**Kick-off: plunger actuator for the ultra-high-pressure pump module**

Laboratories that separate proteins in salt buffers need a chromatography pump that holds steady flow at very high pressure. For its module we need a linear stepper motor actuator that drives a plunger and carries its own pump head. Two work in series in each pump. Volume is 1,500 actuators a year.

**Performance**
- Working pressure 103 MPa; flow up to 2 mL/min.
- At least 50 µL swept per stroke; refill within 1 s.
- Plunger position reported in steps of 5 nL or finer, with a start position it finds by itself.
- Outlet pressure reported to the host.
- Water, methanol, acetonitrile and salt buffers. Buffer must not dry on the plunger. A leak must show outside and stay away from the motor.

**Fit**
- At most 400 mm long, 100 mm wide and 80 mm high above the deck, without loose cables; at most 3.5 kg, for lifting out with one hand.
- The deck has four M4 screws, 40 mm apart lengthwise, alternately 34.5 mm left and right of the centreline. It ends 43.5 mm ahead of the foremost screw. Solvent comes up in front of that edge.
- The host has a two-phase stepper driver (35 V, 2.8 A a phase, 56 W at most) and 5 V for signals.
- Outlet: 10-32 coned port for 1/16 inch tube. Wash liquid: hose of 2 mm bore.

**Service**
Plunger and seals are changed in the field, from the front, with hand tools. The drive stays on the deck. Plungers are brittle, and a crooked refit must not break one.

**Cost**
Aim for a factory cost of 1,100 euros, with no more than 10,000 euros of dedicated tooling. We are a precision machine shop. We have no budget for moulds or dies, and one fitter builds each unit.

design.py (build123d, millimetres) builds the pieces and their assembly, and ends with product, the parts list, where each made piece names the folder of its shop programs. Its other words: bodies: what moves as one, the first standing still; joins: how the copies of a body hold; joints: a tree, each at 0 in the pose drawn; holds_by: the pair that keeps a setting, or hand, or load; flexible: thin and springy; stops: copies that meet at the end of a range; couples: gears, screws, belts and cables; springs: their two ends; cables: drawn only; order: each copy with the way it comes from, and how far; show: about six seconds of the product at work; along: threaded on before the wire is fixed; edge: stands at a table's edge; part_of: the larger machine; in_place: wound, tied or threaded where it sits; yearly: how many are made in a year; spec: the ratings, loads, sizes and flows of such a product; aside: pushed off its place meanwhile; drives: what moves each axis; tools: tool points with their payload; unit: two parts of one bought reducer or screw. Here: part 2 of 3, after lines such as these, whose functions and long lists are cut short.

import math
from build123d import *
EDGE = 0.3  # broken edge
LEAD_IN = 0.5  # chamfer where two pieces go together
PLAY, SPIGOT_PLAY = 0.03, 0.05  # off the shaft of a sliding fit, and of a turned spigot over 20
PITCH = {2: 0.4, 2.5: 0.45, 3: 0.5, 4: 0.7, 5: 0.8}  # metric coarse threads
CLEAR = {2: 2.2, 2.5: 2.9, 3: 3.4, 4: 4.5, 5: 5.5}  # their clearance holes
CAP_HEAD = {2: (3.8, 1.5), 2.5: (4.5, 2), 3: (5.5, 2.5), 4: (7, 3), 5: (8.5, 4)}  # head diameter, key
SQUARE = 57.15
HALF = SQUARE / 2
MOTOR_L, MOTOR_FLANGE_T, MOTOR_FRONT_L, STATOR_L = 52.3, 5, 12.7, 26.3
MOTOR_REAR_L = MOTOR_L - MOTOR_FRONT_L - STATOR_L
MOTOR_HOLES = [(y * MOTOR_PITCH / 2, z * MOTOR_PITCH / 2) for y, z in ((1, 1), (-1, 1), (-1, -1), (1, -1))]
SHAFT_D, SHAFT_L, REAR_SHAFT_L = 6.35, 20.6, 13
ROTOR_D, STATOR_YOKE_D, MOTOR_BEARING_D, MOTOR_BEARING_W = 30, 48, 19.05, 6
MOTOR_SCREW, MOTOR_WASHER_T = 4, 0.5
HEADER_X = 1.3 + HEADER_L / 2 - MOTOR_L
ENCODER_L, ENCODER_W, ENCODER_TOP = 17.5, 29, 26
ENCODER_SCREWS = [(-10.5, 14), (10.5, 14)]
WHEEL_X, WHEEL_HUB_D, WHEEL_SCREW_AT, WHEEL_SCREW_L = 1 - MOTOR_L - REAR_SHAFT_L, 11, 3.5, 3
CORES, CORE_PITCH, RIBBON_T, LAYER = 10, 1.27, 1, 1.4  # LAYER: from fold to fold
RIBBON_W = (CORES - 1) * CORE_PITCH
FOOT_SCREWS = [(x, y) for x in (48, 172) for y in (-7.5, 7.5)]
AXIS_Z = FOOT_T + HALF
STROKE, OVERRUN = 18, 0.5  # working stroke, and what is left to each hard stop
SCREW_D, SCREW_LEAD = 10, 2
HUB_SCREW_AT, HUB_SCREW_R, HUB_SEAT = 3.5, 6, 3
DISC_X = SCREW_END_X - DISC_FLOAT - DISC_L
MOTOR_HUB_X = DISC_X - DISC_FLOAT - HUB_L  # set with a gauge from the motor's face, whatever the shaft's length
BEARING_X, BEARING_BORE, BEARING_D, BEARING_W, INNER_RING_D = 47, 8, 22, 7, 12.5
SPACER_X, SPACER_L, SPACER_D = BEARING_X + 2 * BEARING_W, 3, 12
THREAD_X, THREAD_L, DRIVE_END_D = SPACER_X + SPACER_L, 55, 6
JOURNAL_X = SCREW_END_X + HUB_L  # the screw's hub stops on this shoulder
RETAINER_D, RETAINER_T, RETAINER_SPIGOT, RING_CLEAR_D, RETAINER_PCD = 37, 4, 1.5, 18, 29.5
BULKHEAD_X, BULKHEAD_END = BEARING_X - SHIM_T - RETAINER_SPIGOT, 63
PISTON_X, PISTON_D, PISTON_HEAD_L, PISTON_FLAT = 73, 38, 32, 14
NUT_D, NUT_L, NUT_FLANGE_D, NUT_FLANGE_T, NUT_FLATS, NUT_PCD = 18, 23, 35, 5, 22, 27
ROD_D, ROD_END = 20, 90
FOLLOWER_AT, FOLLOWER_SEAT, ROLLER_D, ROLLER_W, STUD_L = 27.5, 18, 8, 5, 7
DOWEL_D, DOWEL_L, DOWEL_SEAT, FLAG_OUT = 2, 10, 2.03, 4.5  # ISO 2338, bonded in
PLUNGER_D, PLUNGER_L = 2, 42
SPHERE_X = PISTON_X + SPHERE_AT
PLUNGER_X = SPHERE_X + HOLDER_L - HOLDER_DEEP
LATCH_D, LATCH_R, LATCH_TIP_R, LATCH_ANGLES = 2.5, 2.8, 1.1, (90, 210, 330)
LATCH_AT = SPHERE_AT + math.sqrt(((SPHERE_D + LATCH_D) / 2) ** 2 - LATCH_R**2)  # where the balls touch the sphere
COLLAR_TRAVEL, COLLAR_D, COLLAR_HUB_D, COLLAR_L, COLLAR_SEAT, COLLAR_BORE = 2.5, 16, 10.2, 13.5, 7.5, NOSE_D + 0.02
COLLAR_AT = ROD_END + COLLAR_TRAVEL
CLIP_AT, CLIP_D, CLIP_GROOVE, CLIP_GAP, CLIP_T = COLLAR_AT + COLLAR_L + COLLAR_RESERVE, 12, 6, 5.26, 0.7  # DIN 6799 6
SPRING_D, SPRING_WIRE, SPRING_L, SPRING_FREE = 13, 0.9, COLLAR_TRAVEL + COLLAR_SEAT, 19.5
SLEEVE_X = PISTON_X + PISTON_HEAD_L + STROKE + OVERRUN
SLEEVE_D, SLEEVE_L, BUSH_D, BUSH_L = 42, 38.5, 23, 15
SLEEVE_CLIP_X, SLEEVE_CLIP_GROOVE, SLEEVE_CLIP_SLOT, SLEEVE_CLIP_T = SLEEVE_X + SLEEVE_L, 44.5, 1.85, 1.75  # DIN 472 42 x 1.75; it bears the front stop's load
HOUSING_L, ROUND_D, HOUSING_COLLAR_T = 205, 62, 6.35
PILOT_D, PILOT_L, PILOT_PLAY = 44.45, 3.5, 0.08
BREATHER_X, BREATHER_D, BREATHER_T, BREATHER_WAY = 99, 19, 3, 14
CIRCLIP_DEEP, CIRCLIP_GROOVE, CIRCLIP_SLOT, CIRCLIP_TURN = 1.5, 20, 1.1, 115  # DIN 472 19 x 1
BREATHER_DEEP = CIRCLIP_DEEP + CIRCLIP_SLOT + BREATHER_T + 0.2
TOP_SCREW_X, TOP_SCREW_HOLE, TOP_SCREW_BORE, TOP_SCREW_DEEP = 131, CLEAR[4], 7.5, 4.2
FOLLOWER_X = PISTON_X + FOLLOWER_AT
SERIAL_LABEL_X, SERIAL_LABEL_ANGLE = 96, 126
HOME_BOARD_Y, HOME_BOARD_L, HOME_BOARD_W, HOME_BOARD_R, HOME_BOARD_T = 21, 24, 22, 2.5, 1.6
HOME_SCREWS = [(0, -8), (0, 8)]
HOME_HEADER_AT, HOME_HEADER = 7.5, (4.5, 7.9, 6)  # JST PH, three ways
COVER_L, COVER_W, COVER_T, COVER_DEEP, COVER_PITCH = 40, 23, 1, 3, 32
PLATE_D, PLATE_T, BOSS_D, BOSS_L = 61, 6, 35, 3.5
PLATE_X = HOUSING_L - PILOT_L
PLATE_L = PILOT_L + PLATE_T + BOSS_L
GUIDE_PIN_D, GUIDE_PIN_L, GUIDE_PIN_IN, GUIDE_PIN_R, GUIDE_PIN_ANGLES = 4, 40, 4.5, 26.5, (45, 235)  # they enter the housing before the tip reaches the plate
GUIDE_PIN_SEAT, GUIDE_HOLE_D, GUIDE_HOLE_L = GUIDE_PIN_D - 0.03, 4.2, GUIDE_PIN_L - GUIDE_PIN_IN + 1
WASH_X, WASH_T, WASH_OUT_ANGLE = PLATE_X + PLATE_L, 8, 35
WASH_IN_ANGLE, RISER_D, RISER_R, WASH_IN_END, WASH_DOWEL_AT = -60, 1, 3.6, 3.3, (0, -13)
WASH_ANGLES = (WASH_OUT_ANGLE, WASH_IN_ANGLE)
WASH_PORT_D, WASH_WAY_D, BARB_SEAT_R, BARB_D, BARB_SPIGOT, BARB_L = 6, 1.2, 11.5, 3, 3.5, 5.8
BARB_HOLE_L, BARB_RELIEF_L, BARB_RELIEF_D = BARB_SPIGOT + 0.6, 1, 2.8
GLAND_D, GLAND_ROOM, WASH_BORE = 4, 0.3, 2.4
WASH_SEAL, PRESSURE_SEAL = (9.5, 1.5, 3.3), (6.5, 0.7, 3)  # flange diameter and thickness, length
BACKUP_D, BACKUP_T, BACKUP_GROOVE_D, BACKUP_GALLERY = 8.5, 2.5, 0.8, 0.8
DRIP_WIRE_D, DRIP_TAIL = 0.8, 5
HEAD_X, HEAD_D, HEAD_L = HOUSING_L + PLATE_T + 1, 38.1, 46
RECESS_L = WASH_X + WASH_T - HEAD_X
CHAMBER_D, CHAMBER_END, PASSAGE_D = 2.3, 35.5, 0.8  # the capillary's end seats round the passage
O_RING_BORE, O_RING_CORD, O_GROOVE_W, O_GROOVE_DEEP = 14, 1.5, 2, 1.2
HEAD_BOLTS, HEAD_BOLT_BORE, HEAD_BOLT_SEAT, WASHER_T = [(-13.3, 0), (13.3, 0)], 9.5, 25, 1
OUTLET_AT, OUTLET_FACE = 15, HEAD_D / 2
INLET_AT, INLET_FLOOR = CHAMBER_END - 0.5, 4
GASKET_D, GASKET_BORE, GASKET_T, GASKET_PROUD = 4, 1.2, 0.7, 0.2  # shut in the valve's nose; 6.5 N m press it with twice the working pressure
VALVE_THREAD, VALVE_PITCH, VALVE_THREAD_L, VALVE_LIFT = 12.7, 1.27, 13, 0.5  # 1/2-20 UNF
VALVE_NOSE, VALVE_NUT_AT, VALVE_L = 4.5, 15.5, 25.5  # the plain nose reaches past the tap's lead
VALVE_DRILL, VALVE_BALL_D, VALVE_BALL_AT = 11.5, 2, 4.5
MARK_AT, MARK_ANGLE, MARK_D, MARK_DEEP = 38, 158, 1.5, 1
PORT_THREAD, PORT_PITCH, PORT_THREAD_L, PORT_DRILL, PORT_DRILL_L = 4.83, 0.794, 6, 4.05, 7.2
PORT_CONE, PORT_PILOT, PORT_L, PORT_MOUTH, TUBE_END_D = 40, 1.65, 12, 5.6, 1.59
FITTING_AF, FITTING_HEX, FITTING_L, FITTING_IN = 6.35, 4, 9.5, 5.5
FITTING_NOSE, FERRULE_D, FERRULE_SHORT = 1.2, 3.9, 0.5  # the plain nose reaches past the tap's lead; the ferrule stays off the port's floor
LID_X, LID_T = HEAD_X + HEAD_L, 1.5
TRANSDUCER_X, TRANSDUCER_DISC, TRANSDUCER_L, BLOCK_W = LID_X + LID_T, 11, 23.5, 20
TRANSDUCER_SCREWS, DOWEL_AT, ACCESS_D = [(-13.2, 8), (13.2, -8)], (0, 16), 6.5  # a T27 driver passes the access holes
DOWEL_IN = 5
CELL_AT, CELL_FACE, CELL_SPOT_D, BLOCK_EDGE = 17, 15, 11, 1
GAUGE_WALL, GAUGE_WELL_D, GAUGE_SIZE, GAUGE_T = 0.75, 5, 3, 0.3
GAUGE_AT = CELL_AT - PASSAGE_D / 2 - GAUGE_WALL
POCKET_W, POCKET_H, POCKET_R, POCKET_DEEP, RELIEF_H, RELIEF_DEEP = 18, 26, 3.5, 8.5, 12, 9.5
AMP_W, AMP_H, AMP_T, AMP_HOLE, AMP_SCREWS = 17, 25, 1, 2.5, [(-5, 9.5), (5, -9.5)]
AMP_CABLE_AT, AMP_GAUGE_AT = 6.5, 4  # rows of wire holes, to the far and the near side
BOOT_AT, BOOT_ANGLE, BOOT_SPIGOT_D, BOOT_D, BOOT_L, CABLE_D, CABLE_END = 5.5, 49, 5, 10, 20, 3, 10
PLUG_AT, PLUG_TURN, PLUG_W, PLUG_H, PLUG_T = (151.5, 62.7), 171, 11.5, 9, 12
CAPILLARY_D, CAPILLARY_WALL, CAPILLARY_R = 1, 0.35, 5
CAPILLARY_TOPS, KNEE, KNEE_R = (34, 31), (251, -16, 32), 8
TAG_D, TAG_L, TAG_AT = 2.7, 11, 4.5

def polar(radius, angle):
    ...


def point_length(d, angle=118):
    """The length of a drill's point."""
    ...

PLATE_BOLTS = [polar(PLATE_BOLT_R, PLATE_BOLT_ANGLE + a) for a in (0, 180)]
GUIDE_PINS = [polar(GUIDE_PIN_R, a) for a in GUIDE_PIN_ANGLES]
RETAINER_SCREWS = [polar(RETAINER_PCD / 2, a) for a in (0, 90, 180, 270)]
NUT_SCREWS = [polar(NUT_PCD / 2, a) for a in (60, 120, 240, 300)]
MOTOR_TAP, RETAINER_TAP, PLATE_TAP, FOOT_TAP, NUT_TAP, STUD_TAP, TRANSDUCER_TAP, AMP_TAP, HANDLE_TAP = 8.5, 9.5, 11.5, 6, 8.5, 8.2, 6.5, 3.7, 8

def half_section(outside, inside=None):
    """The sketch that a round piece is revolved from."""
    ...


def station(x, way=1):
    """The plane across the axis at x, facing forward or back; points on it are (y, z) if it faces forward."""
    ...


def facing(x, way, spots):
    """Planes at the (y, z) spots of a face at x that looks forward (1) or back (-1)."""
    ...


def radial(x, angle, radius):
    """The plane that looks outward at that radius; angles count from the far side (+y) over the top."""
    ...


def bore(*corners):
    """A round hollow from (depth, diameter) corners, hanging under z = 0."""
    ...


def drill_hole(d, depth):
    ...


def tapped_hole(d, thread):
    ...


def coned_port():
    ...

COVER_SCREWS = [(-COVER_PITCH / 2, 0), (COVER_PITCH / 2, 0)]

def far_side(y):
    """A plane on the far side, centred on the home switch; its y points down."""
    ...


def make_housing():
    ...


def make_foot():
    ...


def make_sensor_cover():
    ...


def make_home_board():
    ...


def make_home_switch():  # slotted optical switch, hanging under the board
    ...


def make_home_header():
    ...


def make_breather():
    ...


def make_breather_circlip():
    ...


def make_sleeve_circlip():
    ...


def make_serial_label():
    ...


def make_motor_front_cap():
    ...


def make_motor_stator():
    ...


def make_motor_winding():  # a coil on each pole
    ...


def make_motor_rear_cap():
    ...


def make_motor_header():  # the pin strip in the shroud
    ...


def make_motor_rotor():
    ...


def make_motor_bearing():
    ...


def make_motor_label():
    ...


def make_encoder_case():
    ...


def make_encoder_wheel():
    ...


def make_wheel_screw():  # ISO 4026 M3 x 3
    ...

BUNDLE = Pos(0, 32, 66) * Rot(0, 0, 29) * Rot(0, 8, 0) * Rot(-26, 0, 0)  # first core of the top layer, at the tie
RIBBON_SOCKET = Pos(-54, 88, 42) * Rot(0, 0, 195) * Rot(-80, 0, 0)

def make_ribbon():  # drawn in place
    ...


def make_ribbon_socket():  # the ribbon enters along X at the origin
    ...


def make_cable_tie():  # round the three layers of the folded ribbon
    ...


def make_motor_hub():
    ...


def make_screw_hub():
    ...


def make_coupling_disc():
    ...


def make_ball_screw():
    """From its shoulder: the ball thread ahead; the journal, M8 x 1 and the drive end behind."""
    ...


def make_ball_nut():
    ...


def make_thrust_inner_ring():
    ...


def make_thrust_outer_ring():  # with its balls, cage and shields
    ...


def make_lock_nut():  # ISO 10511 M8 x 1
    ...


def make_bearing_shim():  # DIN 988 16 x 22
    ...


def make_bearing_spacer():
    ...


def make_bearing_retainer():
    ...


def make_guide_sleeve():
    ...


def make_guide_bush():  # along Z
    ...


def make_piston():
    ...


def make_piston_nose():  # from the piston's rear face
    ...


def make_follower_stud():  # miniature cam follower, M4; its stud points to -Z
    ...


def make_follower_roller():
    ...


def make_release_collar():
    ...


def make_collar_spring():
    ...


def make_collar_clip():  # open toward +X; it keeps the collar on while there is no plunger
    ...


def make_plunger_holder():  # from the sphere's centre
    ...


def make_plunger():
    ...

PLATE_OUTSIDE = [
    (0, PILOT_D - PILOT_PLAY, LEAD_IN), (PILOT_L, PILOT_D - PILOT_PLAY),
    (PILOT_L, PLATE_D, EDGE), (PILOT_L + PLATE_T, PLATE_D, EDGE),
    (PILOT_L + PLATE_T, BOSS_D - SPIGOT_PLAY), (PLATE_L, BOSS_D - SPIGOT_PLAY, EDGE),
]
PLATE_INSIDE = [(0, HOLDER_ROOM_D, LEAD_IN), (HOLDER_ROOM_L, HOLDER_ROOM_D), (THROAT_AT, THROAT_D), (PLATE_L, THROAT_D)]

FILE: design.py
def make_support_plate():
    with BuildPart() as plate:
        revolve(half_section(PLATE_OUTSIDE, PLATE_INSIDE), Axis.X)
        Box(2 * PLATE_L, SQUARE, SQUARE, mode=Mode.INTERSECT)
        with Locations(*facing(PLATE_L, 1, PLATE_BOLTS)):
            Hole(CLEAR[5] / 2)
        with Locations(*facing(PLATE_L, 1, HEAD_BOLTS)):
            Hole(5 / 2)
        with Locations(*facing(PILOT_L, -1, GUIDE_PINS)):
            CounterSinkHole(GUIDE_PIN_SEAT / 2, GUIDE_PIN_SEAT / 2 + EDGE, GUIDE_PIN_IN + 0.5, counter_sink_angle=90)
    return plate.part


WASH_OUTSIDE = [(0, BOSS_D - SPIGOT_PLAY, EDGE), (WASH_T, BOSS_D - SPIGOT_PLAY, LEAD_IN)]
WASH_INSIDE = [
    (0, WASH_SEAL[0]), (WASH_SEAL[1], WASH_SEAL[0]), (WASH_SEAL[1], GLAND_D, 0.2),  # gland of the wash seal
    (WASH_SEAL[2] + GLAND_ROOM, GLAND_D), (WASH_SEAL[2] + GLAND_ROOM, WASH_BORE),  # this web takes the pressure seal's thrust
    (WASH_T - BACKUP_T, WASH_BORE), (WASH_T - BACKUP_T, BACKUP_D), (WASH_T, BACKUP_D, 0.2),  # seat of the seal spacer
]


def make_wash_housing():
    floor = BOSS_D / 2 - BARB_SEAT_R
    with BuildPart() as wash:
        revolve(half_section(WASH_OUTSIDE, WASH_INSIDE), Axis.X)
        with Locations(*facing(WASH_T, 1, HEAD_BOLTS)):
            Hole(CLEAR[5] / 2)
        with Locations(*[radial(WASH_T / 2, a, BOSS_D / 2) for a in WASH_ANGLES]):
            Hole(WASH_PORT_D / 2, floor)
            Hole(BARB_D / 2, floor + BARB_HOLE_L)
        # the wash rises to the spacer's rim, runs in through its crossed grooves, back along the plunger, and out at the top
        with Locations(radial(WASH_T / 2, WASH_IN_ANGLE, BARB_SEAT_R)):
            add(drill_hole(WASH_WAY_D, BARB_SEAT_R - WASH_IN_END), mode=Mode.SUBTRACT)
        with Locations(*facing(WASH_T, 1, [polar(RISER_R, WASH_IN_ANGLE)])):
            add(drill_hole(RISER_D, WASH_T / 2), mode=Mode.SUBTRACT)
        with Locations(radial(WASH_T / 2, WASH_OUT_ANGLE, BARB_SEAT_R)):
            Hole(WASH_WAY_D / 2, BARB_SEAT_R)
        with Locations(*facing(WASH_T, 1, [WASH_DOWEL_AT])):  # it goes in one way only
            add(drill_hole(CLEAR[2], DOWEL_L - DOWEL_IN + 0.5), mode=Mode.SUBTRACT)
    return wash.part


BARB_OUTSIDE = [
    (-BARB_SPIGOT, BARB_D - PLAY, EDGE), (-2, BARB_D - PLAY), (-1.6, BARB_D + 0.06), (0, BARB_D + 0.06),  # pilot, and the ring that bites
    (0, 4), (0.8, 4),  # collar
    (0.8, 2.2), (BARB_L - 2.5, 2.2), (BARB_L - 2.5, 2.8), (BARB_L - 2.2, 2.8), (BARB_L, 1.9),  # for 2 mm bore hose
]
BARB_INSIDE = [(-BARB_SPIGOT, WASH_WAY_D), (BARB_L, WASH_WAY_D)]


def make_wash_barb():
    with BuildPart() as barb:
        revolve(half_section(BARB_OUTSIDE, BARB_INSIDE), Axis.X)
        with BuildSketch(station(0)):  # the seat closes in behind the ring
            Circle(BARB_D)
            Circle(BARB_RELIEF_D / 2, mode=Mode.SUBTRACT)
        extrude(amount=-BARB_RELIEF_L, mode=Mode.SUBTRACT)
    return barb.part


def plunger_seal(flange_d, flange_t, length):
    """A flanged, spring-energised U-ring, open toward the head, drawn squeezed as it sits."""
    with BuildPart() as seal:
        revolve(half_section([(0, flange_d), (flange_t, flange_d), (flange_t, GLAND_D), (length, GLAND_D)], [(0, PLUNGER_D, 0.15), (length, PLUNGER_D)]), Axis.X)
        with BuildSketch(station(length)):
            Circle(GLAND_D / 2 - 0.3)
            Circle(PLUNGER_D / 2 + 0.3, mode=Mode.SUBTRACT)
        extrude(amount=-1.2, mode=Mode.SUBTRACT)
    return seal.part


def make_wash_seal():
    return plunger_seal(*WASH_SEAL)


def make_pressure_seal():
    return plunger_seal(*PRESSURE_SEAL)


def make_seal_spacer():  # the pressure seal's back-up ring; its rear chamfer is the wash's gallery
    rim, hole = BACKUP_D - PLAY, PLUNGER_D + 0.05
    with BuildPart() as spacer:
        revolve(half_section([(0, rim, BACKUP_GALLERY), (BACKUP_T, rim, 0.2)], [(0, hole, EDGE), (BACKUP_T, hole)]), Axis.X)
        for plane in (Plane.XY, Plane.XZ):  # the crossed, half-round grooves
            with BuildSketch(plane):
                Circle(BACKUP_GROOVE_D / 2)
            extrude(amount=BACKUP_D, both=True, mode=Mode.SUBTRACT)
    return spacer.part


def make_o_ring():
    with BuildPart() as ring:
        Torus((O_RING_BORE + O_RING_CORD) / 2, O_RING_CORD / 2)
    return ring.part


HEAD_OUTSIDE = [(0, HEAD_D, EDGE), (HEAD_L, HEAD_D, EDGE)]
HEAD_GLAND = [
    (0, BOSS_D, EDGE), (RECESS_L, BOSS_D),  # takes the wash housing and the plate's boss
    (RECESS_L, PRESSURE_SEAL[0]), (RECESS_L + PRESSURE_SEAL[1], PRESSURE_SEAL[0]),
    (RECESS_L + PRESSURE_SEAL[1], GLAND_D, 0.2), (RECESS_L + PRESSURE_SEAL[2] + GLAND_ROOM, GLAND_D),
    (RECESS_L + PRESSURE_SEAL[2] + GLAND_ROOM, CHAMBER_D),
]
HEAD_INSIDE = [*HEAD_GLAND, (CHAMBER_END, CHAMBER_D), (CHAMBER_END + point_length(CHAMBER_D), 0), (HEAD_L, 0)]


def make_pump_head():
    with BuildPart() as head:
        revolve(half_section(HEAD_OUTSIDE, HEAD_INSIDE), Axis.X)
        with BuildSketch(station(RECESS_L)):  # O-ring groove
            Circle((O_RING_BORE + O_RING_CORD + O_GROOVE_W) / 2)
            Circle((O_RING_BORE + O_RING_CORD - O_GROOVE_W) / 2, mode=Mode.SUBTRACT)
        extrude(amount=O_GROOVE_DEEP, mode=Mode.SUBTRACT)
        with Locations(*facing(HEAD_L, 1, HEAD_BOLTS)):
            Hole(HEAD_BOLT_BORE / 2, HEAD_L - HEAD_BOLT_SEAT)
            Hole(CLEAR[5] / 2, HEAD_L - RECESS_L)
        with Locations(*facing(HEAD_L, 1, TRANSDUCER_SCREWS)):
            add(tapped_hole(3, TRANSDUCER_TAP), mode=Mode.SUBTRACT)
        with Locations(*facing(HEAD_L, 1, [DOWEL_AT]), *facing(RECESS_L, -1, [WASH_DOWEL_AT])):
            add(drill_hole(DOWEL_SEAT, DOWEL_IN + 1), mode=Mode.SUBTRACT)
        with Locations(radial(OUTLET_AT, 90, OUTLET_FACE)):  # outlet, close to the seal
            add(coned_port(), mode=Mode.SUBTRACT)
            Hole(PASSAGE_D / 2, OUTLET_FACE)
        with Locations(radial(INLET_AT, 270, HEAD_D / 2)):  # inlet, at the chamber's end
            Hole(VALVE_THREAD / 2, VALVE_THREAD_L)
            Hole(VALVE_DRILL / 2, HEAD_D / 2 - INLET_FLOOR)
            Hole(PASSAGE_D / 2, HEAD_D / 2)
        with Locations(*[radial(WASH_X + WASH_T / 2 - HEAD_X, a, HEAD_D / 2) for a in WASH_ANGLES]):
            Hole(WASH_PORT_D / 2, 4)
        with Locations(radial(MARK_AT, MARK_ANGLE, HEAD_D / 2)):
            add(drill_hole(MARK_D, MARK_DEEP), mode=Mode.SUBTRACT)
    return head.part


def make_check_valve():  # its nose on z = 0, hanging down
    seat = VALVE_BALL_AT + VALVE_BALL_D / 2 * math.sqrt(2)  # where the 90 degree seat would close
    with BuildPart() as valve:
        add(bore((0, 10), (VALVE_NOSE, 10), (VALVE_NOSE, VALVE_THREAD), (VALVE_NUT_AT, VALVE_THREAD), (VALVE_NUT_AT, 9), (VALVE_L, 9)))
        with BuildSketch(Plane.XY.offset(-VALVE_NUT_AT)):  # 1/2 inch nut
            RegularPolygon(12.7 / 2, 6, major_radius=False)
        extrude(amount=-5.5)
        with Locations((0, 0, 2 - VALVE_L)), GridLocations(0, 7.94 + 2, 1, 2):  # 5/16 inch holding flats
            Box(9, 2, 4, mode=Mode.SUBTRACT)
        stop = VALVE_BALL_AT - VALVE_BALL_D / 2 - VALVE_LIFT
        with Locations((0, 0, -stop)):  # ball cage, seat and 1/4-28 inlet port
            add(bore((0, 3.4), (seat - stop - 1.7, 3.4), (seat - stop - 0.5, 1), (VALVE_L - 7 - stop, 1), (VALVE_L - 7 - stop, 6.35), (VALVE_L, 6.35)), mode=Mode.SUBTRACT)
        with Locations((0, 0, 1 - stop)), GridLocations(2, 0, 2, 1):  # two ways past the ball's stop
            add(bore((0, 1), (1, 1)), mode=Mode.SUBTRACT)
        recess = GASKET_T - GASKET_PROUD  # holds the washer's rim, so that it can't creep out
        add(bore((0, GASKET_D + 0.05), (recess, GASKET_D + 0.05), (recess, GASKET_BORE), (stop - 1.5, GASKET_BORE), (stop - 1.5, 3.4), (stop - 1, 3.4)), mode=Mode.SUBTRACT)
    return valve.part


def make_valve_washer():
    with BuildPart() as washer:
        with BuildSketch():
            Circle(GASKET_D / 2)
            Circle(GASKET_BORE / 2, mode=Mode.SUBTRACT)
        extrude(amount=-GASKET_T)
    return washer.part


DRIP_R, DRIP_FROM, DRIP_WRAP, DRIP_BEND_R = (BOSS_D - SPIGOT_PLAY + DRIP_WIRE_D) / 2, -45, 270, 1.5


def make_drip_wire():  # round the plate's boss, its tip down
    start = polar(DRIP_R, DRIP_FROM)
    with BuildPart() as wire:
        with BuildLine(station(0)) as path:
            loop = CenterArc((0, 0), DRIP_R, DRIP_FROM, DRIP_WRAP - DRIP_FROM)
            bend = JernArc(loop @ 1, loop % 1, DRIP_BEND_R, -90)
            Line(bend @ 1, bend @ 1 + (bend % 1) * DRIP_TAIL)
        with BuildSketch(Plane((0, *start), z_dir=(0, *polar(1, DRIP_FROM + 90)))):
            Circle(DRIP_WIRE_D / 2)
        sweep(path=path.line)
    return wire.part


# ---------------------------------------------------------------- pressure transducer


def lid_sketch():
    with BuildSketch() as sketch:
        Circle(HEAD_D / 2)
        for spots, d in ((HEAD_BOLTS, ACCESS_D), (TRANSDUCER_SCREWS, CLEAR[3]), ([DOWEL_AT], DOWEL_D + 0.3)):
            with Locations(*spots):
                Circle(d / 2, mode=Mode.SUBTRACT)
    return sketch.sketch


def make_transducer_lid():
    with BuildPart() as lid:
        extrude(lid_sketch(), LID_T)
    return lid.part


TRANSDUCER_OUTSIDE = [(0, HEAD_D, EDGE), (TRANSDUCER_L, HEAD_D, 1)]


def make_transducer_body():
    with BuildPart() as body:
        revolve(half_section(TRANSDUCER_OUTSIDE), Axis.X)
        with BuildSketch(station(TRANSDUCER_DISC)), GridLocations(BLOCK_W + HEAD_D, 0, 2, 1):  # cheeks of the port block
            Rectangle(HEAD_D, HEAD_D)
        extrude(amount=TRANSDUCER_L, mode=Mode.SUBTRACT)
        with BuildSketch(), Locations((TRANSDUCER_L, -BLOCK_W / 2), (TRANSDUCER_L, BLOCK_W / 2)):  # their front edges are bevelled
            RegularPolygon(BLOCK_EDGE, 4)
        extrude(amount=HEAD_D, both=True, mode=Mode.SUBTRACT)
        with Locations(radial(CELL_AT, 90, CELL_FACE), radial(CELL_AT, 270, CELL_FACE)):  # inlet above, outlet below
            Cylinder(CELL_SPOT_D / 2, HEAD_D, align=(Align.CENTER, Align.CENTER, Align.MIN), mode=Mode.SUBTRACT)
            add(coned_port(), mode=Mode.SUBTRACT)
            Hole(PASSAGE_D / 2, CELL_FACE)
        for spots, d in ((HEAD_BOLTS, ACCESS_D), (TRANSDUCER_SCREWS, CLEAR[3])):
            with Locations(*facing(0, -1, spots)):
                Hole(d / 2, TRANSDUCER_DISC)
        with Locations(*facing(0, -1, [DOWEL_AT])):
            add(drill_hole(DOWEL_D + 0.05, DOWEL_L - DOWEL_IN), mode=Mode.SUBTRACT)
        for height, depth in ((POCKET_H, POCKET_DEEP), (RELIEF_H, RELIEF_DEEP)):  # amplifier pocket
            with BuildSketch(station(0)):
                RectangleRounded(POCKET_W, height, POCKET_R)
            extrude(amount=depth, mode=Mode.SUBTRACT)
        with Locations(station(0, -1)):  # the gauge is bonded to this floor
            Hole(GAUGE_WELL_D / 2, GAUGE_AT)
        with Locations(*facing(POCKET_DEEP, -1, AMP_SCREWS)):
            add(tapped_hole(2, AMP_TAP), mode=Mode.SUBTRACT)
        with Locations(radial(BOOT_AT, BOOT_ANGLE, HEAD_D / 2)):
            Hole(BOOT_SPIGOT_D / 2, 11)
    return body.part


def make_strain_gauge():
    with BuildPart() as gauge:
        Box(GAUGE_T, GAUGE_SIZE, GAUGE_SIZE, align=(Align.MAX, Align.CENTER, Align.CENTER))
    return gauge.part


def make_amplifier_board():  # parts face the lid, so its x is the product's -y
    with BuildPart() as board:
        with BuildSketch():
            RectangleRounded(AMP_W, AMP_H, POCKET_R)
            Circle(AMP_HOLE / 2, mode=Mode.SUBTRACT)
            with Locations(*[(-y, z) for y, z in AMP_SCREWS]):
                Circle(CLEAR[2] / 2, mode=Mode.SUBTRACT)
        extrude(amount=AMP_T)
    return board.part


def make_cable_boot():  # along Z from the transducer's axis
    r = HEAD_D / 2
    with BuildPart() as boot:
        with Locations((0, 0, r + BOOT_L)):
            add(bore((0, 4.4), (7, 6), (12, 7.5), (14, BOOT_D), (BOOT_L + 2, BOOT_D)))
        Cylinder(r, 2 * BOOT_D, rotation=(0, 90, 0), mode=Mode.SUBTRACT)
        with Locations((0, 0, r + 1)):
            add(bore((0, BOOT_SPIGOT_D), (5, BOOT_SPIGOT_D)))
        with Locations((0, 0, r + BOOT_L)):
            Hole(CABLE_D / 2)
    return boot.part


def make_transducer_plug():  # the cable enters along X; latch tabs on both sides
    with BuildPart() as plug:
        for x, width, height in ((0, 7.5, 7), (4, PLUG_W, PLUG_H), (26, PLUG_W, PLUG_H)):
            with BuildSketch(station(x)):
                RectangleRounded(width, height, 2)
        loft(ruled=True)
        with Locations((7.5, 0, 0)):
            Box(5, 13.5, 4)
        with Locations((7.5, 0, PLUG_H / 2)):
            Box(5, 6, 0.6, mode=Mode.SUBTRACT)
    return plug.part


def make_plug_sleeve():
    with BuildPart() as sleeve:
        revolve(half_section([(-28, 4.6, 0.5), (-15, 5.4), (-12, 6.4), (0, 7)], [(-28, CABLE_D), (0, CABLE_D)]), Axis.X)
    return sleeve.part


def make_plug_cap():
    with BuildPart() as cap:
        with BuildSketch(station(12)):
            RectangleRounded(17, PLUG_T, 4)
        extrude(amount=20.5)
        fillet(cap.faces().sort_by(Axis.X)[-1].edges(), 3)
        with BuildSketch(station(12)):
            RectangleRounded(PLUG_W - 0.08, PLUG_H - 0.08, 2)
        extrude(amount=18, mode=Mode.SUBTRACT)
    return cap.part


# ---------------------------------------------------------------- capillary, drawn from the head's outlet

OUTLET_X, CELL_X = HEAD_X + OUTLET_AT, TRANSDUCER_X + CELL_AT
CAPILLARY = [
    (0, 0, OUTLET_FACE - PORT_L), (0, 0, CAPILLARY_TOPS[0]),
    (KNEE[0] - OUTLET_X, *KNEE[1:]),
    (CELL_X - OUTLET_X, 0, CAPILLARY_TOPS[1]), (CELL_X - OUTLET_X, 0, CELL_FACE - PORT_L),
]
CAPILLARY_RADII = (CAPILLARY_R, KNEE_R, CAPILLARY_R)


def make_capillary():
    with BuildPart() as tube:
        with BuildLine() as path:
            FilletPolyline(*CAPILLARY, radius=CAPILLARY_RADII)
        with BuildSketch(Plane.XY.offset(CAPILLARY[0][2])):
            Circle(CAPILLARY_D / 2)
            Circle(CAPILLARY_D / 2 - CAPILLARY_WALL, mode=Mode.SUBTRACT)
        sweep(path=path.line)
    return tube.part


def make_capillary_tag():
    with BuildPart() as tag:
        with BuildSketch():
            Circle(TAG_D / 2)
            Circle(CAPILLARY_D / 2 - 0.02, mode=Mode.SUBTRACT)
        extrude(amount=TAG_L)
    return tag.part


def make_fitting():  # the port's face is z = 0
    top, nose = FITTING_L - FITTING_IN + FITTING_HEX, FITTING_HEX + FITTING_L - FITTING_NOSE
    with BuildPart() as screw:
        with BuildSketch(Plane.XY.offset(top)):
            RegularPolygon(FITTING_AF / 2, 6, major_radius=False)
        extrude(amount=-FITTING_HEX)
        with Locations((0, 0, top)):
            add(bore((0, FITTING_AF - 0.2), (0.5, FITTING_AF + 1.2), (FITTING_HEX, FITTING_AF + 1.2)), mode=Mode.INTERSECT)
            add(bore((0, PORT_THREAD), (nose, PORT_THREAD), (nose, FERRULE_D), (nose + FITTING_NOSE, FERRULE_D)))
            Hole(PORT_PILOT / 2)
    return screw.part


def make_ferrule():  # takes the capillary to the port's 1/16 inch; drawn as swaged into the port's cone
    apex = PORT_DRILL_L + point_length(PORT_DRILL, PORT_CONE) - FITTING_IN
    cone = [(apex - point_length(d, PORT_CONE), d) for d in (FERRULE_D, TUBE_END_D)]
    with BuildPart() as ferrule:
        with Locations((0, 0, -FITTING_IN)):
            add(bore((0, FERRULE_D), *cone, (PORT_L - FERRULE_SHORT - FITTING_IN, TUBE_END_D)))
        Hole(CAPILLARY_D / 2, PORT_L)
    return ferrule.part


# ---------------------------------------------------------------- standard parts


def cap_screw(d, length, lobed=False):
    """ISO 4762, or the same head with a six-lobe recess."""
    head, key = CAP_HEAD[d]
    with BuildPart() as screw:
        with Locations((0, 0, d)):
            add(bore((0, 0.9 * head), (0.1 * d, head), (d, head), (d, d), (0.88 * d + length, d), (d + length, 0.76 * d)))
        with BuildSketch(Plane.XY.offset(d)):
            if lobed:
                Circle(0.62 * key)
                with PolarLocations(0.68 * key, 6):
                    Circle(0.23 * key, mode=Mode.SUBTRACT)
            else:
                RegularPolygon(key / 2, 6, major_radius=False)
        extrude(amount=-0.55 * d, mode=Mode.SUBTRACT)
    return screw.part


def make_foot_screw():  # ISO 10642 M3 x 8
    with BuildPart() as screw:
        add(bore((0, 6.72), (1.86, 3), (7.7, 3), (8, 2.4)))
        with BuildSketch():
            RegularPolygon(1, 6, major_radius=False)
        extrude(amount=-1.3, mode=Mode.SUBTRACT)
    return screw.part


def make_cover_screw():  # ISO 7380 M3 x 6
    with BuildPart() as screw:
        with Locations((0, 0, 1.65)):
            add(bore((0, 2.6), (1, 5.2), (1.4, 5.7), (1.65, 5.7), (1.65, 3), (7.3, 3), (7.65, 2.3)))
        with BuildSketch(Plane.XY.offset(1.65)):
            RegularPolygon(1, 6, major_radius=False)
        extrude(amount=-1, mode=Mode.SUBTRACT)
    return screw.part


def small_washer(hole, outside, thickness):
    """ISO 7092."""
    with BuildPart() as washer:
        with BuildSketch():
            Circle(outside / 2)
            Circle(hole / 2, mode=Mode.SUBTRACT)
        extrude(amount=thickness)
    return washer.part


def dowel_pin(d, length):
    """ISO 2338."""
    with BuildPart() as dowel:
        Cylinder(d / 2, length, align=(Align.CENTER, Align.CENTER, Align.MIN))
        chamfer(dowel.edges().filter_by(GeomType.CIRCLE), d / 10)
    return dowel.part


def ball(d):
    with BuildPart() as sphere:
        Sphere(d / 2)
    return sphere.part


# ---------------------------------------------------------------- places and cable runs

AXIS = Pos(0, 0, AXIS_Z)


def at(x):
    return Pos(x, 0, AXIS_Z)


def on(plane):
    return AXIS * plane.location


BOOT = on(radial(TRANSDUCER_X + BOOT_AT, BOOT_ANGLE, 0))
PLUG = Pos(*PLUG_AT, PLUG_T / 2) * Rot(0, 0, PLUG_TURN)


def cable(d, finish, run):
    """A cable on the frame, through (point, heading) stations."""
    return {"d": d, "finish": finish, "through": [["frame", list(Vector(point)), list(Vector(way).normalized())] for point, way in run]}


def transducer_cable():
    boot, plug = Plane(BOOT), Plane(PLUG)
    run = [
        (boot.from_local_coords((0, 0, CABLE_END)), boot.z_dir),
        (boot.from_local_coords((0, 0, HEAD_D / 2 + BOOT_L)), boot.z_dir),
        ((254, 33, 60), (-1, 0.08, -0.45)),
        ((224, 39, 34), (-0.7, 0.25, -0.7)),
        ((194, 53, 9), (-0.9, 0.35, -0.35)),
        (plug.from_local_coords((-28, 0, 0)), plug.x_dir),
        (plug.origin, plug.x_dir),
    ]
    return cable(CABLE_D, "black rubber", run)


def amplifier_leads():  # the cable's five cores and the gauge's four leads, each drawn as one
    boot, top = Plane(BOOT), TRANSDUCER_X + POCKET_DEEP - AMP_T
    cores = [(boot.from_local_coords((0, 0, CABLE_END)), -boot.z_dir), ((top - 3, 5.5, AXIS_Z + 3), (0, 0.3, -1)), ((top, AMP_CABLE_AT, AXIS_Z - 0.9), (1, 0, 0))]
    leads = [((TRANSDUCER_X + GAUGE_AT - GAUGE_T, 0, AXIS_Z), (-1, 0, 0)), ((top - 1, 0, AXIS_Z), (-1, 0, 0)), ((top, -AMP_GAUGE_AT, AXIS_Z + 0.9), (1, 0, 0))]
    return cable(0.8, "red plastic", cores), cable(0.6, "white plastic", leads)


if __name__ == "__main__":
    m2x4, m2_5x8, m2_5x20, m3x18, m4x12 = (cap_screw(*size) for size in ((2, 4), (2.5, 8), (2.5, 20), (3, 18), (4, 12)))
    plate_bolt, head_bolt, latch_ball = cap_screw(5, 16, True), cap_screw(5, 35, True), ball(LATCH_D)
    motor_bearing, motor_label = make_motor_bearing(), make_motor_label()
    inner_ring, outer_ring, bush, barb = make_thrust_inner_ring(), make_thrust_outer_ring(), make_guide_bush(), make_wash_barb()
    foot_screw, cover_screw = make_foot_screw(), make_cover_screw()
    washer, motor_washer = small_washer(5.3, 9, WASHER_T), small_washer(4.3, 8, MOTOR_WASHER_T)
    dowel, guide_pin = dowel_pin(DOWEL_D, DOWEL_L), dowel_pin(GUIDE_PIN_D, GUIDE_PIN_L)
    fitting, ferrule = make_fitting(), make_ferrule()
    hubs = [at(MOTOR_HUB_X), at(JOURNAL_X) * Rot(0, 180, 0)]
    ports = [on(radial(OUTLET_X, 90, OUTLET_FACE)), on(radial(CELL_X, 90, CELL_FACE))]
    valve = at(HEAD_X + INLET_AT) * Pos(0, 0, -INLET_FLOOR - GASKET_PROUD)
    knee, second_leg = Vector(CAPILLARY[2]), (Vector(CAPILLARY[3]) - Vector(CAPILLARY[2])).normalized()
    home_top = on(far_side(HOME_BOARD_Y + HOME_BOARD_T))
    assembly = Compound(children=[
        AXIS * make_housing(),  # Housing-1
        Pos(0, 0, 0) * make_foot(),  # Foot-1
        *[Pos(x, y, 0) * Rot(180, 0, 0) * foot_screw for x, y in FOOT_SCREWS],  # Foot screw
        on(radial(BREATHER_X, 90, HALF - BREATHER_DEEP)) * make_breather(),  # Breather-1
        on(radial(BREATHER_X, 90, HALF - CIRCLIP_DEEP - CIRCLIP_SLOT)) * Rot(0, 0, CIRCLIP_TURN) * make_breather_circlip(),  # Breather circlip-1
        at(SERIAL_LABEL_X) * make_serial_label(),  # Serial label-1
        on(far_side(HOME_BOARD_Y)) * make_home_board(),  # Home board-1
        on(far_side(HOME_BOARD_Y)) * make_home_switch(),  # Home switch-1
        home_top * Pos(HOME_HEADER_AT, 0, 0) * make_home_header(),  # Home header-1
        *[home_top * Pos(*spot) * m2x4 for spot in HOME_SCREWS],  # Board screw
        on(far_side(HALF - COVER_DEEP)) * make_sensor_cover(),  # Sensor cover-1
        *[on(far_side(HALF - COVER_DEEP + COVER_T)) * Pos(*spot) * cover_screw for spot in COVER_SCREWS],  # Cover screw
        AXIS * make_motor_front_cap(),  # Motor front cap-1
        AXIS * make_motor_stator(),  # Motor stator-1
        AXIS * make_motor_winding(),  # Motor winding-1
        AXIS * make_motor_rear_cap(),  # Motor rear cap-1
        on(radial(HEADER_X - 0.5, 90, HALF - 2)) * make_motor_header(),  # Motor header-1
        at(5 - MOTOR_FRONT_L) * motor_bearing,  # Motor front bearing-1
        at(MOTOR_REAR_L - MOTOR_L - 4 - MOTOR_BEARING_W) * motor_bearing,  # Motor rear bearing-1
        AXIS * make_motor_rotor(),  # Motor rotor-1
        *[on(radial(-MOTOR_FRONT_L - STATOR_L / 2, a, HALF)) * motor_label for a in (45, 135)],  # Motor label
        *[on(spot) * motor_washer for spot in facing(-MOTOR_FLANGE_T, -1, MOTOR_HOLES)],  # Motor washer
        *[on(spot) * m4x12 for spot in facing(-MOTOR_FLANGE_T - MOTOR_WASHER_T, -1, MOTOR_HOLES)],  # Motor screw
        AXIS * make_encoder_case(),  # Encoder case-1
        at(WHEEL_X) * make_encoder_wheel(),  # Encoder wheel-1
        on(radial(WHEEL_X + WHEEL_SCREW_AT, 270, SHAFT_D / 2 + WHEEL_SCREW_L)) * make_wheel_screw(),  # Wheel screw-1
        *[on(spot) * m2_5x20 for spot in facing(2.5 - MOTOR_L - ENCODER_L, -1, ENCODER_SCREWS)],  # Encoder screw
        Pos(0, 0, 0) * make_ribbon(),  # Ribbon-1
        RIBBON_SOCKET * make_ribbon_socket(),  # Ribbon socket-1
        BUNDLE * Pos(0, RIBBON_W / 2, -LAYER) * make_cable_tie(),  # Cable tie-1
        hubs[0] * make_motor_hub(),  # Motor hub-1
        at(DISC_X) * make_coupling_disc(),  # Coupling disc-1
        hubs[1] * make_screw_hub(),  # Screw hub-1
        *[hub * Pos(HUB_SCREW_AT, HUB_SCREW_R, HUB_SEAT) * m2_5x8 for hub in hubs],  # Hub screw
        at(THREAD_X) * make_ball_screw(),  # Ball screw-1
        on(station(BEARING_X, -1)) * make_lock_nut(),  # Lock nut-1
        on(station(BEARING_X, -1)) * make_bearing_shim(),  # Bearing shim-1

        *[at(BEARING_X + k * BEARING_W) * inner_ring for k in range(2)],  # Thrust inner ring
        *[at(BEARING_X + k * BEARING_W) * outer_ring for k in range(2)],  # Thrust outer ring
        at(SPACER_X) * make_bearing_spacer(),  # Bearing spacer-1
        at(BULKHEAD_X - RETAINER_T) * make_bearing_retainer(),  # Bearing retainer-1
        *[on(spot) * m4x12 for spot in facing(BULKHEAD_X - RETAINER_T, -1, RETAINER_SCREWS)],  # Retainer screw
        at(PISTON_X) * make_ball_nut(),  # Ball nut-1
        at(PISTON_X) * make_piston(),  # Piston-1
        at(PISTON_X) * make_piston_nose(),  # Piston nose-1
        *[on(spot) * m4x12 for spot in facing(PISTON_X - NUT_FLANGE_T, -1, NUT_SCREWS)],  # Nut screw
        on(radial(FOLLOWER_X, 270, FOLLOWER_SEAT)) * make_follower_stud(),  # Follower stud-1
        on(radial(FOLLOWER_X, 270, FOLLOWER_SEAT)) * make_follower_roller(),  # Follower roller-1
        on(radial(FOLLOWER_X, 0, PISTON_FLAT + FLAG_OUT - DOWEL_L)) * dowel,  # Home flag-1
        at(SLEEVE_X) * make_guide_sleeve(),  # Guide sleeve-1
        *[on(station(SLEEVE_X + x)) * Rot(0, 0, 135) * bush for x in (LEAD_IN, SLEEVE_L - LEAD_IN - BUSH_L)],  # Guide bush
        on(station(SLEEVE_CLIP_X)) * Rot(0, 0, 180) * make_sleeve_circlip(),  # Sleeve circlip-1
        on(radial(TOP_SCREW_X, 90, HALF - TOP_SCREW_DEEP)) * cap_screw(4, 12, True),  # Sleeve screw-1
        on(station(PISTON_X + ROD_END)) * make_collar_spring(),  # Collar spring-1
        *[on(radial(PISTON_X + LATCH_AT, a, LATCH_R)) * latch_ball for a in LATCH_ANGLES],  # Latch ball
        at(PISTON_X + COLLAR_AT) * make_release_collar(),  # Release collar-1
        on(station(PISTON_X + CLIP_AT)) * make_collar_clip(),  # Collar clip-1
        at(SPHERE_X) * make_plunger_holder(),  # Plunger holder-1
        at(PLUNGER_X) * make_plunger(),  # Plunger-1
        at(PLATE_X) * make_support_plate(),  # Support plate-1
        *[on(spot) * guide_pin for spot in facing(HOUSING_L + GUIDE_PIN_IN, -1, GUIDE_PINS)],  # Guide pin
        *[on(spot) * washer for spot in facing(HOUSING_L + PLATE_T, 1, PLATE_BOLTS)],  # Plate washer
        *[on(spot) * plate_bolt for spot in facing(HOUSING_L + PLATE_T + WASHER_T, 1, PLATE_BOLTS)],  # Plate bolt
        at(HEAD_X - 0.5) * make_drip_wire(),  # Drip wire-1
        at(WASH_X) * make_wash_housing(),  # Wash housing-1
        *[on(radial(WASH_X + WASH_T / 2, a, BARB_SEAT_R)) * Rot(0, -90, 0) * barb for a in WASH_ANGLES],  # Wash barb
        at(WASH_X) * make_wash_seal(),  # Wash seal-1
        at(WASH_X + WASH_T - BACKUP_T) * make_seal_spacer(),  # Seal spacer-1
        at(WASH_X + WASH_T) * make_pressure_seal(),  # Pressure seal-1
        on(station(WASH_X + WASH_T + O_GROOVE_DEEP - O_RING_CORD / 2)) * make_o_ring(),  # Head O-ring-1
        at(HEAD_X) * make_pump_head(),  # Pump head-1
        on(facing(HEAD_X + RECESS_L + DOWEL_IN, -1, [WASH_DOWEL_AT])[0]) * dowel,  # Wash dowel-1
        *[on(spot) * washer for spot in facing(HEAD_X + HEAD_BOLT_SEAT, 1, HEAD_BOLTS)],  # Head washer
        *[on(spot) * head_bolt for spot in facing(HEAD_X + HEAD_BOLT_SEAT + WASHER_T, 1, HEAD_BOLTS)],  # Head bolt
        valve * Pos(0, 0, GASKET_PROUD) * make_valve_washer(),  # Valve washer-1
        valve * make_check_valve(),  # Check valve-1
        valve * Pos(0, 0, -VALVE_BALL_AT) * ball(VALVE_BALL_D),  # Valve ball-1
        on(facing(LID_X - DOWEL_IN, 1, [DOWEL_AT])[0]) * dowel,  # Transducer dowel-1
        on(station(LID_X)) * make_transducer_lid(),  # Transducer lid-1
        at(TRANSDUCER_X) * make_transducer_body(),  # Transducer body-1
        at(TRANSDUCER_X + GAUGE_AT) * make_strain_gauge(),  # Strain gauge-1
        on(Plane((TRANSDUCER_X + POCKET_DEEP, 0, 0), (0, -1, 0), (-1, 0, 0))) * make_amplifier_board(),  # Amplifier board-1
        *[on(spot) * m2x4 for spot in facing(TRANSDUCER_X + POCKET_DEEP - AMP_T, -1, AMP_SCREWS)],  # Amplifier screw
        *[on(spot) * m3x18 for spot in facing(TRANSDUCER_X + TRANSDUCER_DISC, 1, TRANSDUCER_SCREWS)],  # Transducer screw
        BOOT * make_cable_boot(),  # Cable boot-1
        PLUG * make_transducer_plug(),  # Transducer plug-1
        PLUG * make_plug_sleeve(),  # Plug sleeve-1
        PLUG * make_plug_cap(),  # Plug cap-1
        at(OUTLET_X) * make_capillary(),  # Capillary-1
        at(OUTLET_X) * Plane(knee + second_leg * TAG_AT, z_dir=second_leg).location * make_capillary_tag(),  # Capillary tag-1
        *[port * Rot(0, 0, turn) * fitting for port, turn in zip(ports, (15, 0))],  # Fitting
        *[port * ferrule for port in ports],  # Ferrule
    ])


# ---------------------------------------------------------------- product


def copies(name, count):
    return [f"{name}-{k + 1}" for k in range(count)]


def thread(male, d, pitch, start, end):
    return {"male": male, "d": d, "pitch": pitch, "from": list(start), "to": list(end)}


def made(folder, material, finish):
    return {"folder": folder, "material": material, "finish": finish}


def bought(name, material, finish, grams, **more):
    return {"bought": name, "material": material, "finish": finish, "grams": grams, **more}


def lobed_screw(d, length, drive, grams):
    return bought(f"six-lobe socket cap screw M{d}x{length}, {drive}, A4-80", "stainless steel 316", "stainless steel", grams, threads=[thread(True, d, PITCH[d], (0, 0, 0), (0, 0, -length))])


def step(*names, way, travel):
    return {"put": list(names), "from": list(way), "travel": travel}


MOTOR = "bipolar stepper motor NEMA 23 M21NRXA-LSN-M1, 1.8 deg, 2.8 A, 35 V, 56 W, 1.0 N m, double shaft"
ENCODER = "optical encoder 5 V, 500 lines, two channels, line driver, bore 6.35"
COUPLING = "Oldham coupling 19 x 25, clamp hubs 6.35 and 6, 2 N m"
BALL_SCREW = "ball screw and nut 10 x 2, ground, thread 55 long, ends machined to drawing, 2.4 kN"
THRUST_BEARING = "angular contact ball bearing 708, 8 x 22 x 7, matched for back-to-back preload"
FOLLOWER = "miniature cam follower 8 x 5, stud M4"
VALVE = "ball check valve 1/2-20, ruby ball on a sapphire seat, 1240 bar"
PLUG_NAME = "latching plug, six ways, metal shell, with shrink sleeve"
PRESSURE_ALLOY = "Ti-6Al-4V"  # the bar ordered for head and transducer: it yields at 830 MPa, and the cross holes see about 400
TITANIUM = "titanium grade 2"
HUB_THREAD = [thread(False, 2.5, PITCH[2.5], (HUB_SCREW_AT, HUB_SCREW_R, -0.4), (HUB_SCREW_AT, HUB_SCREW_R, -7))]
REAR, FRONT, ABOVE, BELOW, FAR = (-1, 0, 0), (1, 0, 0), (0, 0, 1), (0, 0, -1), (0, 1, 0)
MOTOR_PARTS = ["Motor front cap-1", "Motor stator-1", "Motor rear cap-1", "Motor rotor-1", "Motor winding-1", "Motor header-1", "Motor front bearing-1", "Motor rear bearing-1"]


def outward(angle):
    return (0, *polar(1, angle))


def balls_moved(out):
    return {f"Latch ball-{k + 1}": [0, *polar(out, a)] for k, a in enumerate(LATCH_ANGLES)}


product = {
    "name": "Plunger actuator for a UPLC pump",
    "yearly": 1500,
    "part_of": "chromatography pump module",
    "edge": [1, 0, HOUSING_L],  # the module's deck ends here: the head overhangs it, and is plumbed and serviced from below
    "pieces": {
        "Housing": made("housing", "aluminium 6061-T6", "aluminium"),
        "Foot": made("foot", "aluminium 5052-H32", "aluminium"),
        "Sensor cover": made("sensor_cover", "aluminium 5052-H32", "aluminium"),
        "Home board": made("home_board", "FR4", "green plastic"),
        "Bearing spacer": made("bearing_spacer", "stainless steel 303", "stainless steel"),
        "Bearing retainer": made("bearing_retainer", "aluminium 6061-T6", "aluminium"),
        "Guide sleeve": made("guide_sleeve", "aluminium 6061-T6", "aluminium"),
        "Piston": made("piston", "stainless steel 303", "stainless steel"),
        "Piston nose": made("piston_nose", "stainless steel 420", "stainless steel"),
        "Release collar": made("release_collar", "stainless steel 420", "stainless steel"),
        "Collar spring": made("collar_spring", "stainless steel 304", "stainless steel"),
        "Plunger holder": made("plunger_holder", "stainless steel 420", "stainless steel"),
        "Support plate": made("support_plate", "stainless steel 316", "stainless steel"),
        "Drip wire": {**made("drip_wire", "stainless steel 304", "stainless steel"), "flexible": True},
        "Wash housing": made("wash_housing", TITANIUM, "titanium"),
        "Wash barb": made("wash_barb", TITANIUM, "titanium"),
        "Pump head": made("pump_head", PRESSURE_ALLOY, "nickel"),
        "Transducer lid": made("transducer_lid", "stainless steel 316", "stainless steel"),
        "Transducer body": made("transducer_body", PRESSURE_ALLOY, "stainless steel"),
        "Amplifier board": made("amplifier_board", "FR4", "green plastic"),
        "Capillary": made("capillary", "stainless spring steel 301", "stainless steel"),
        "Motor front cap": bought(MOTOR, "die-cast aluminium", "#8f918c paint", 80),
        "Motor stator": bought(MOTOR, "laminated steel", "#6b6050 paint", 270),
        "Motor winding": bought(MOTOR, "copper", "copper", 90),
        "Motor rear cap": bought(MOTOR, "glass-filled polymer", "black plastic", 45, threads=[thread(False, 2.5, PITCH[2.5], (-MOTOR_L, y, z), (6 - MOTOR_L, y, z)) for y, z in ENCODER_SCREWS]),
        "Motor header": bought(MOTOR, "brass", "tin-plated steel", 0.3),
        "Motor front bearing": bought(MOTOR, "bearing steel", "steel", 8),
        "Motor rear bearing": bought(MOTOR, "bearing steel", "steel", 8),
        "Motor rotor": bought(MOTOR, "steel", "steel", 155),
        "Motor label": bought("self-adhesive rating label 21 x 18", "polyester", "white plastic", 0.05),
        "Serial label": bought("self-adhesive serial label 19 x 6.5", "polyester", "white plastic", 0.02),
        "Encoder case": bought(ENCODER, "glass-filled polymer", "black plastic", 18),
        "Encoder wheel": bought(ENCODER, "aluminium", "aluminium", 3, threads=[thread(False, 3, PITCH[3], (WHEEL_SCREW_AT, 0, -SHAFT_D / 2), (WHEEL_SCREW_AT, 0, -WHEEL_HUB_D / 2))]),
        "Ribbon": bought("ribbon cable, ten ways, 1.27 pitch, 28 AWG", "copper wire in pvc", "#9a9c9c plastic", 6, flexible=True),
        "Ribbon socket": bought("IDC socket 2 x 5, 2.54 pitch, keyed", "PBT-GF30", "#1559a8 plastic", 1.5),
        "Cable tie": bought("cable tie 2.5 x 100, nylon, 80 N", "pa66", "natural white nylon", 0.3, flexible=True),
        "Motor hub": bought(COUPLING, "aluminium", "aluminium", 7, threads=HUB_THREAD),
        "Screw hub": bought(COUPLING, "aluminium", "aluminium", 7, threads=HUB_THREAD),
        "Coupling disc": bought(COUPLING, "acetal", "black plastic", 1.7),
        "Ball screw": bought(BALL_SCREW, "bearing steel", "bright steel", 42, threads=[
            thread(True, SCREW_D, SCREW_LEAD, (0, 0, 0), (THREAD_L, 0, 0)),
            thread(True, BEARING_BORE, 1, (JOURNAL_X - THREAD_X, 0, 0), (BEARING_X + 1 - THREAD_X, 0, 0))]),
        "Ball nut": bought(BALL_SCREW, "bearing steel", "grey steel", 49, threads=[thread(False, SCREW_D, SCREW_LEAD, (2 - NUT_FLANGE_T, 0, 0), (NUT_L - 2, 0, 0))]),
        "Bearing shim": bought("shim ring 16 x 22 x 0.5, steel, DIN 988", "steel", "steel", 0.7),
        "Thrust inner ring": bought(THRUST_BEARING, "bearing steel", "steel", 3.5),
        "Thrust outer ring": bought(THRUST_BEARING, "bearing steel", "steel", 8.5),
        "Guide bush": bought("wrapped composite bush 20 x 23 x 15", "mild steel strip with sintered bronze and PTFE lining", "tin-plated steel", 11.4),
        "Follower stud": bought(FOLLOWER, "bearing steel", "steel", 2.3, threads=[thread(True, 4, PITCH[4], (0, 0, 0), (0, 0, -STUD_L))]),
        "Follower roller": bought(FOLLOWER, "bearing steel", "steel", 1.2),
        "Home switch": bought("slotted optical switch GP1S094, gap 3, 5 V", "plastic", "black plastic", 0.1),
        "Home header": bought("keyed header JST B3B-PH, three ways, 2 A", "PA66", "white plastic", 0.2),
        "Breather": bought("sintered breather disc 19 x 3, 40 micrometres", "sintered stainless steel", "#8d826f paint", 4),
        "Breather circlip": bought("bore circlip DIN 472 19 x 1, groove 20 x 1.1", "spring steel", "blackened spring steel", 0.8),
        "Sleeve circlip": bought("bore circlip DIN 472 42 x 1.75, groove 44.5 x 1.85", "spring steel", "blackened spring steel", 5.4),
        "Plunger": bought("polished sapphire rod 2 x 42", "sapphire", "clear", 0.5),
        "Pressure seal": bought("spring-energised flanged plunger seal 2 x 4, 1240 bar", "UHMW polyethylene", "#e0c060 plastic", 0.05),
        "Seal spacer": bought("back-up ring 2 x 8.5 x 2.5 with wash grooves, sold with the 1240 bar plunger seal", "PEEK", "#b9a27a plastic", 0.16),
        "Wash seal": bought("spring-energised flanged wash seal 2 x 4", "UHMW polyethylene", "white plastic", 0.12),
        "Head O-ring": {"bought": "ORING 14x1.5", "material": "PTFE", "finish": "white plastic"},
        "Check valve": bought(VALVE, "titanium", "titanium", 9, threads=[thread(True, VALVE_THREAD, VALVE_PITCH, (0, 0, -VALVE_NOSE), (0, 0, -VALVE_NUT_AT))]),
        "Valve ball": bought(VALVE, "ruby", "#b01030 plastic", 0.02),
        "Valve washer": bought("sealing washer 1.2 x 4 x 0.7, PEEK", "PEEK", "#b9a27a plastic", 0.01),
        "Strain gauge": bought("foil strain gauge, full bridge, 1 kilohm, 5 V, balanced within 1 mV/V", "polyimide", "#b8741a plastic", 0.01),
        "Cable boot": bought("strain relief boot, moulded on the 3 mm cable", "rubber EPDM", "black rubber", 1),
        "Transducer plug": bought(PLUG_NAME, "nickel-plated zinc", "nickel", 9),
        "Plug sleeve": bought(PLUG_NAME, "polyolefin", "black rubber", 0.6),
        "Plug cap": bought("vinyl dust cap 17 x 12 x 20", "soft PVC", "black plastic", 2),
        "Capillary tag": bought("marker sleeve 1 x 2.7 x 11", "silicone", "#2f7fc4 plastic", 0.06),
        "Fitting": bought("compression screw 10-32, 1/4 inch hexagon, gold-plated", "stainless steel 316", "gold", 2.3, threads=[thread(True, PORT_THREAD, PORT_PITCH, (0, 0, FITTING_L - FITTING_IN), (0, 0, FITTING_NOSE - FITTING_IN))]),
        "Ferrule": bought("reducing ferrule 1/16 inch to 1 mm, for the 40 degree port, 1240 bar", "stainless steel 316", "stainless steel", 0.25),
        "Sleeve screw": lobed_screw(4, 12, "T20", 2.2),
        "Plate bolt": lobed_screw(5, 16, "T27", 4.3),
        "Head bolt": lobed_screw(5, 35, "T27", 7),
        **{name: bought("small washer ISO 7092 M5, A4", "stainless steel 316", "stainless steel", 0.3) for name in ("Head washer", "Plate washer")},
        "Motor washer": bought("small washer ISO 7092 M4, A4", "stainless steel 316", "stainless steel", 0.14),
        **{name: {"bought": size, "finish": "stainless steel"} for name, size in {
            "Motor screw": "ISO4762 M4x12", "Retainer screw": "ISO4762 M4x12", "Nut screw": "ISO4762 M4x12", "Transducer screw": "ISO4762 M3x18",
            "Encoder screw": "ISO4762 M2.5x20", "Hub screw": "ISO4762 M2.5x8", "Board screw": "ISO4762 M2x4", "Amplifier screw": "ISO4762 M2x4",
            "Foot screw": "ISO10642 M3x8", "Cover screw": "ISO7380 M3x6", "Home flag": "ISO2338 2x10", "Transducer dowel": "ISO2338 2x10",
            "Wash dowel": "ISO2338 2x10", "Guide pin": "ISO2338 4x40",
            "Lock nut": "ISO10511 M8x1", "Wheel screw": "ISO4026 M3x3", "Latch ball": "BALL 2.5", "Collar clip": "DIN6799 6"}.items()},
    },
    "bodies": {
        "frame": ["Housing-1"],
        "piston": ["Piston-1", "Piston nose-1", "Ball nut-1", *copies("Nut screw", 4), "Follower stud-1", "Follower roller-1", "Home flag-1", "Collar spring-1", "Collar clip-1",
                   *copies("Latch ball", 3), "Plunger holder-1", "Plunger-1"],
        "rotor": ["Motor rotor-1", "Encoder wheel-1", "Wheel screw-1", "Motor hub-1", "Coupling disc-1", "Screw hub-1", *copies("Hub screw", 2), "Ball screw-1", "Lock nut-1",
                  *copies("Thrust inner ring", 2), "Bearing spacer-1"],
        "collar": ["Release collar-1"],
        "valve ball": ["Valve ball-1"],
    },
    "joins": [  # lock nut aside, the threads of the drive are set with thread-locker, which is not listed
        ["Guide bush-1", "Guide sleeve-1", "press"], ["Guide bush-2", "Guide sleeve-1", "press"],
        ["Piston nose-1", "Piston-1", "press"],
        ["Wash barb-1", "Wash housing-1", "press"], ["Wash barb-2", "Wash housing-1", "press"],
        ["Home flag-1", "Piston-1", "glue"], ["Transducer dowel-1", "Pump head-1", "glue"], ["Wash dowel-1", "Pump head-1", "glue"],
        ["Guide pin-1", "Support plate-1", "press"], ["Guide pin-2", "Support plate-1", "press"],
        ["Motor hub-1", "Motor rotor-1", "clamp"], ["Screw hub-1", "Ball screw-1", "clamp"],
        ["Plunger-1", "Plunger holder-1", "glue"], ["Strain gauge-1", "Transducer body-1", "glue"], ["Cable boot-1", "Transducer body-1", "glue"],
        ["Motor label-1", "Motor stator-1", "glue"], ["Motor label-2", "Motor stator-1", "glue"], ["Serial label-1", "Housing-1", "glue"],
        ["Home switch-1", "Home board-1", "solder"], ["Home header-1", "Home board-1", "solder"],
        ["Ferrule-1", "Capillary-1", "crimp"], ["Ferrule-2", "Capillary-1", "crimp"],  # swaged on when the fittings are first tightened
        ["Capillary tag-1", "Capillary-1", "press"], ["Plug cap-1", "Transducer plug-1", "press"],
        ["Ribbon-1", "Encoder case-1", "crimp"],  # crimped into a socket that plugs on the encoder and is drawn with its case
        ["Ribbon-1", "Ribbon socket-1", "crimp"], ["Cable tie-1", "Ribbon-1", "tie"],
        ["Breather circlip-1", "Housing-1", "snap"], ["Sleeve circlip-1", "Housing-1", "snap"],
    ],
    "joints": [
        {"name": "stroke", "type": "slide", "on": "frame", "moves": "piston", "at": [SLEEVE_X + SLEEVE_L / 2, 0, AXIS_Z], "axis": [1, 0, 0], "range": [-OVERRUN, STROKE + OVERRUN]},
        {"name": "motor", "type": "hinge", "on": "frame", "moves": "rotor", "at": [BEARING_X + BEARING_W, 0, AXIS_Z], "axis": [1, 0, 0]},
        {"name": "release", "type": "slide", "on": "piston", "moves": "collar", "at": [PISTON_X + LATCH_AT, 0, AXIS_Z], "axis": [-1, 0, 0], "range": [0, COLLAR_TRAVEL]},
        {"name": "inlet", "type": "slide", "on": "frame", "moves": "valve ball", "at": [HEAD_X + INLET_AT, 0, AXIS_Z - INLET_FLOOR - GASKET_PROUD - VALVE_BALL_AT], "axis": [0, 0, 1],
         "range": [0, VALVE_LIFT], "holds_by": "load"},
    ],
    "stops": [
        {"joint": "stroke", "at": -OVERRUN, "between": ["Piston-1", "Housing-1"]},
        {"joint": "stroke", "at": STROKE + OVERRUN, "between": ["Piston-1", "Guide sleeve-1"]},
        {"joint": "release", "at": 0, "between": ["Release collar-1", "Latch ball-1"]},
        {"joint": "release", "at": COLLAR_TRAVEL, "between": ["Release collar-1", "Piston-1"]},
        {"joint": "inlet", "at": 0, "between": ["Valve ball-1", "Check valve-1"]},
        {"joint": "inlet", "at": VALVE_LIFT, "between": ["Valve ball-1", "Check valve-1"]},
    ],
    "couples": [{"follows": "motor", "drive": "stroke", "ratio": -360 / SCREW_LEAD, "between": ["Ball screw-1", "Ball nut-1"], "unit": True}],
    "springs": [{"copy": "Collar spring-1", "from": ["piston", [PISTON_X + ROD_END, 0, AXIS_Z]], "to": ["collar", [PISTON_X + ROD_END + SPRING_L, 0, AXIS_Z]]}],
    # Rated at a third of the holding torque and peak at half, through the 2 mm lead at 90%; 1,500 rpm.
    # On forward moves the module caps the current at 0.5 A a phase, which leaves about 505 N at a stall and less in motion; 940 and 1,400 N hold for the refill only.
    "drives": [{"joint": "stroke", "by": ["Motor stator-1", "Motor rotor-1"], "rated": 940, "peak": 1400, "speed": 50, "brake": False}],
    "tools": [{"on": "Plunger-1", "at": [PLUNGER_X + PLUNGER_L, 0, AXIS_Z], "payload_kg": 33}],
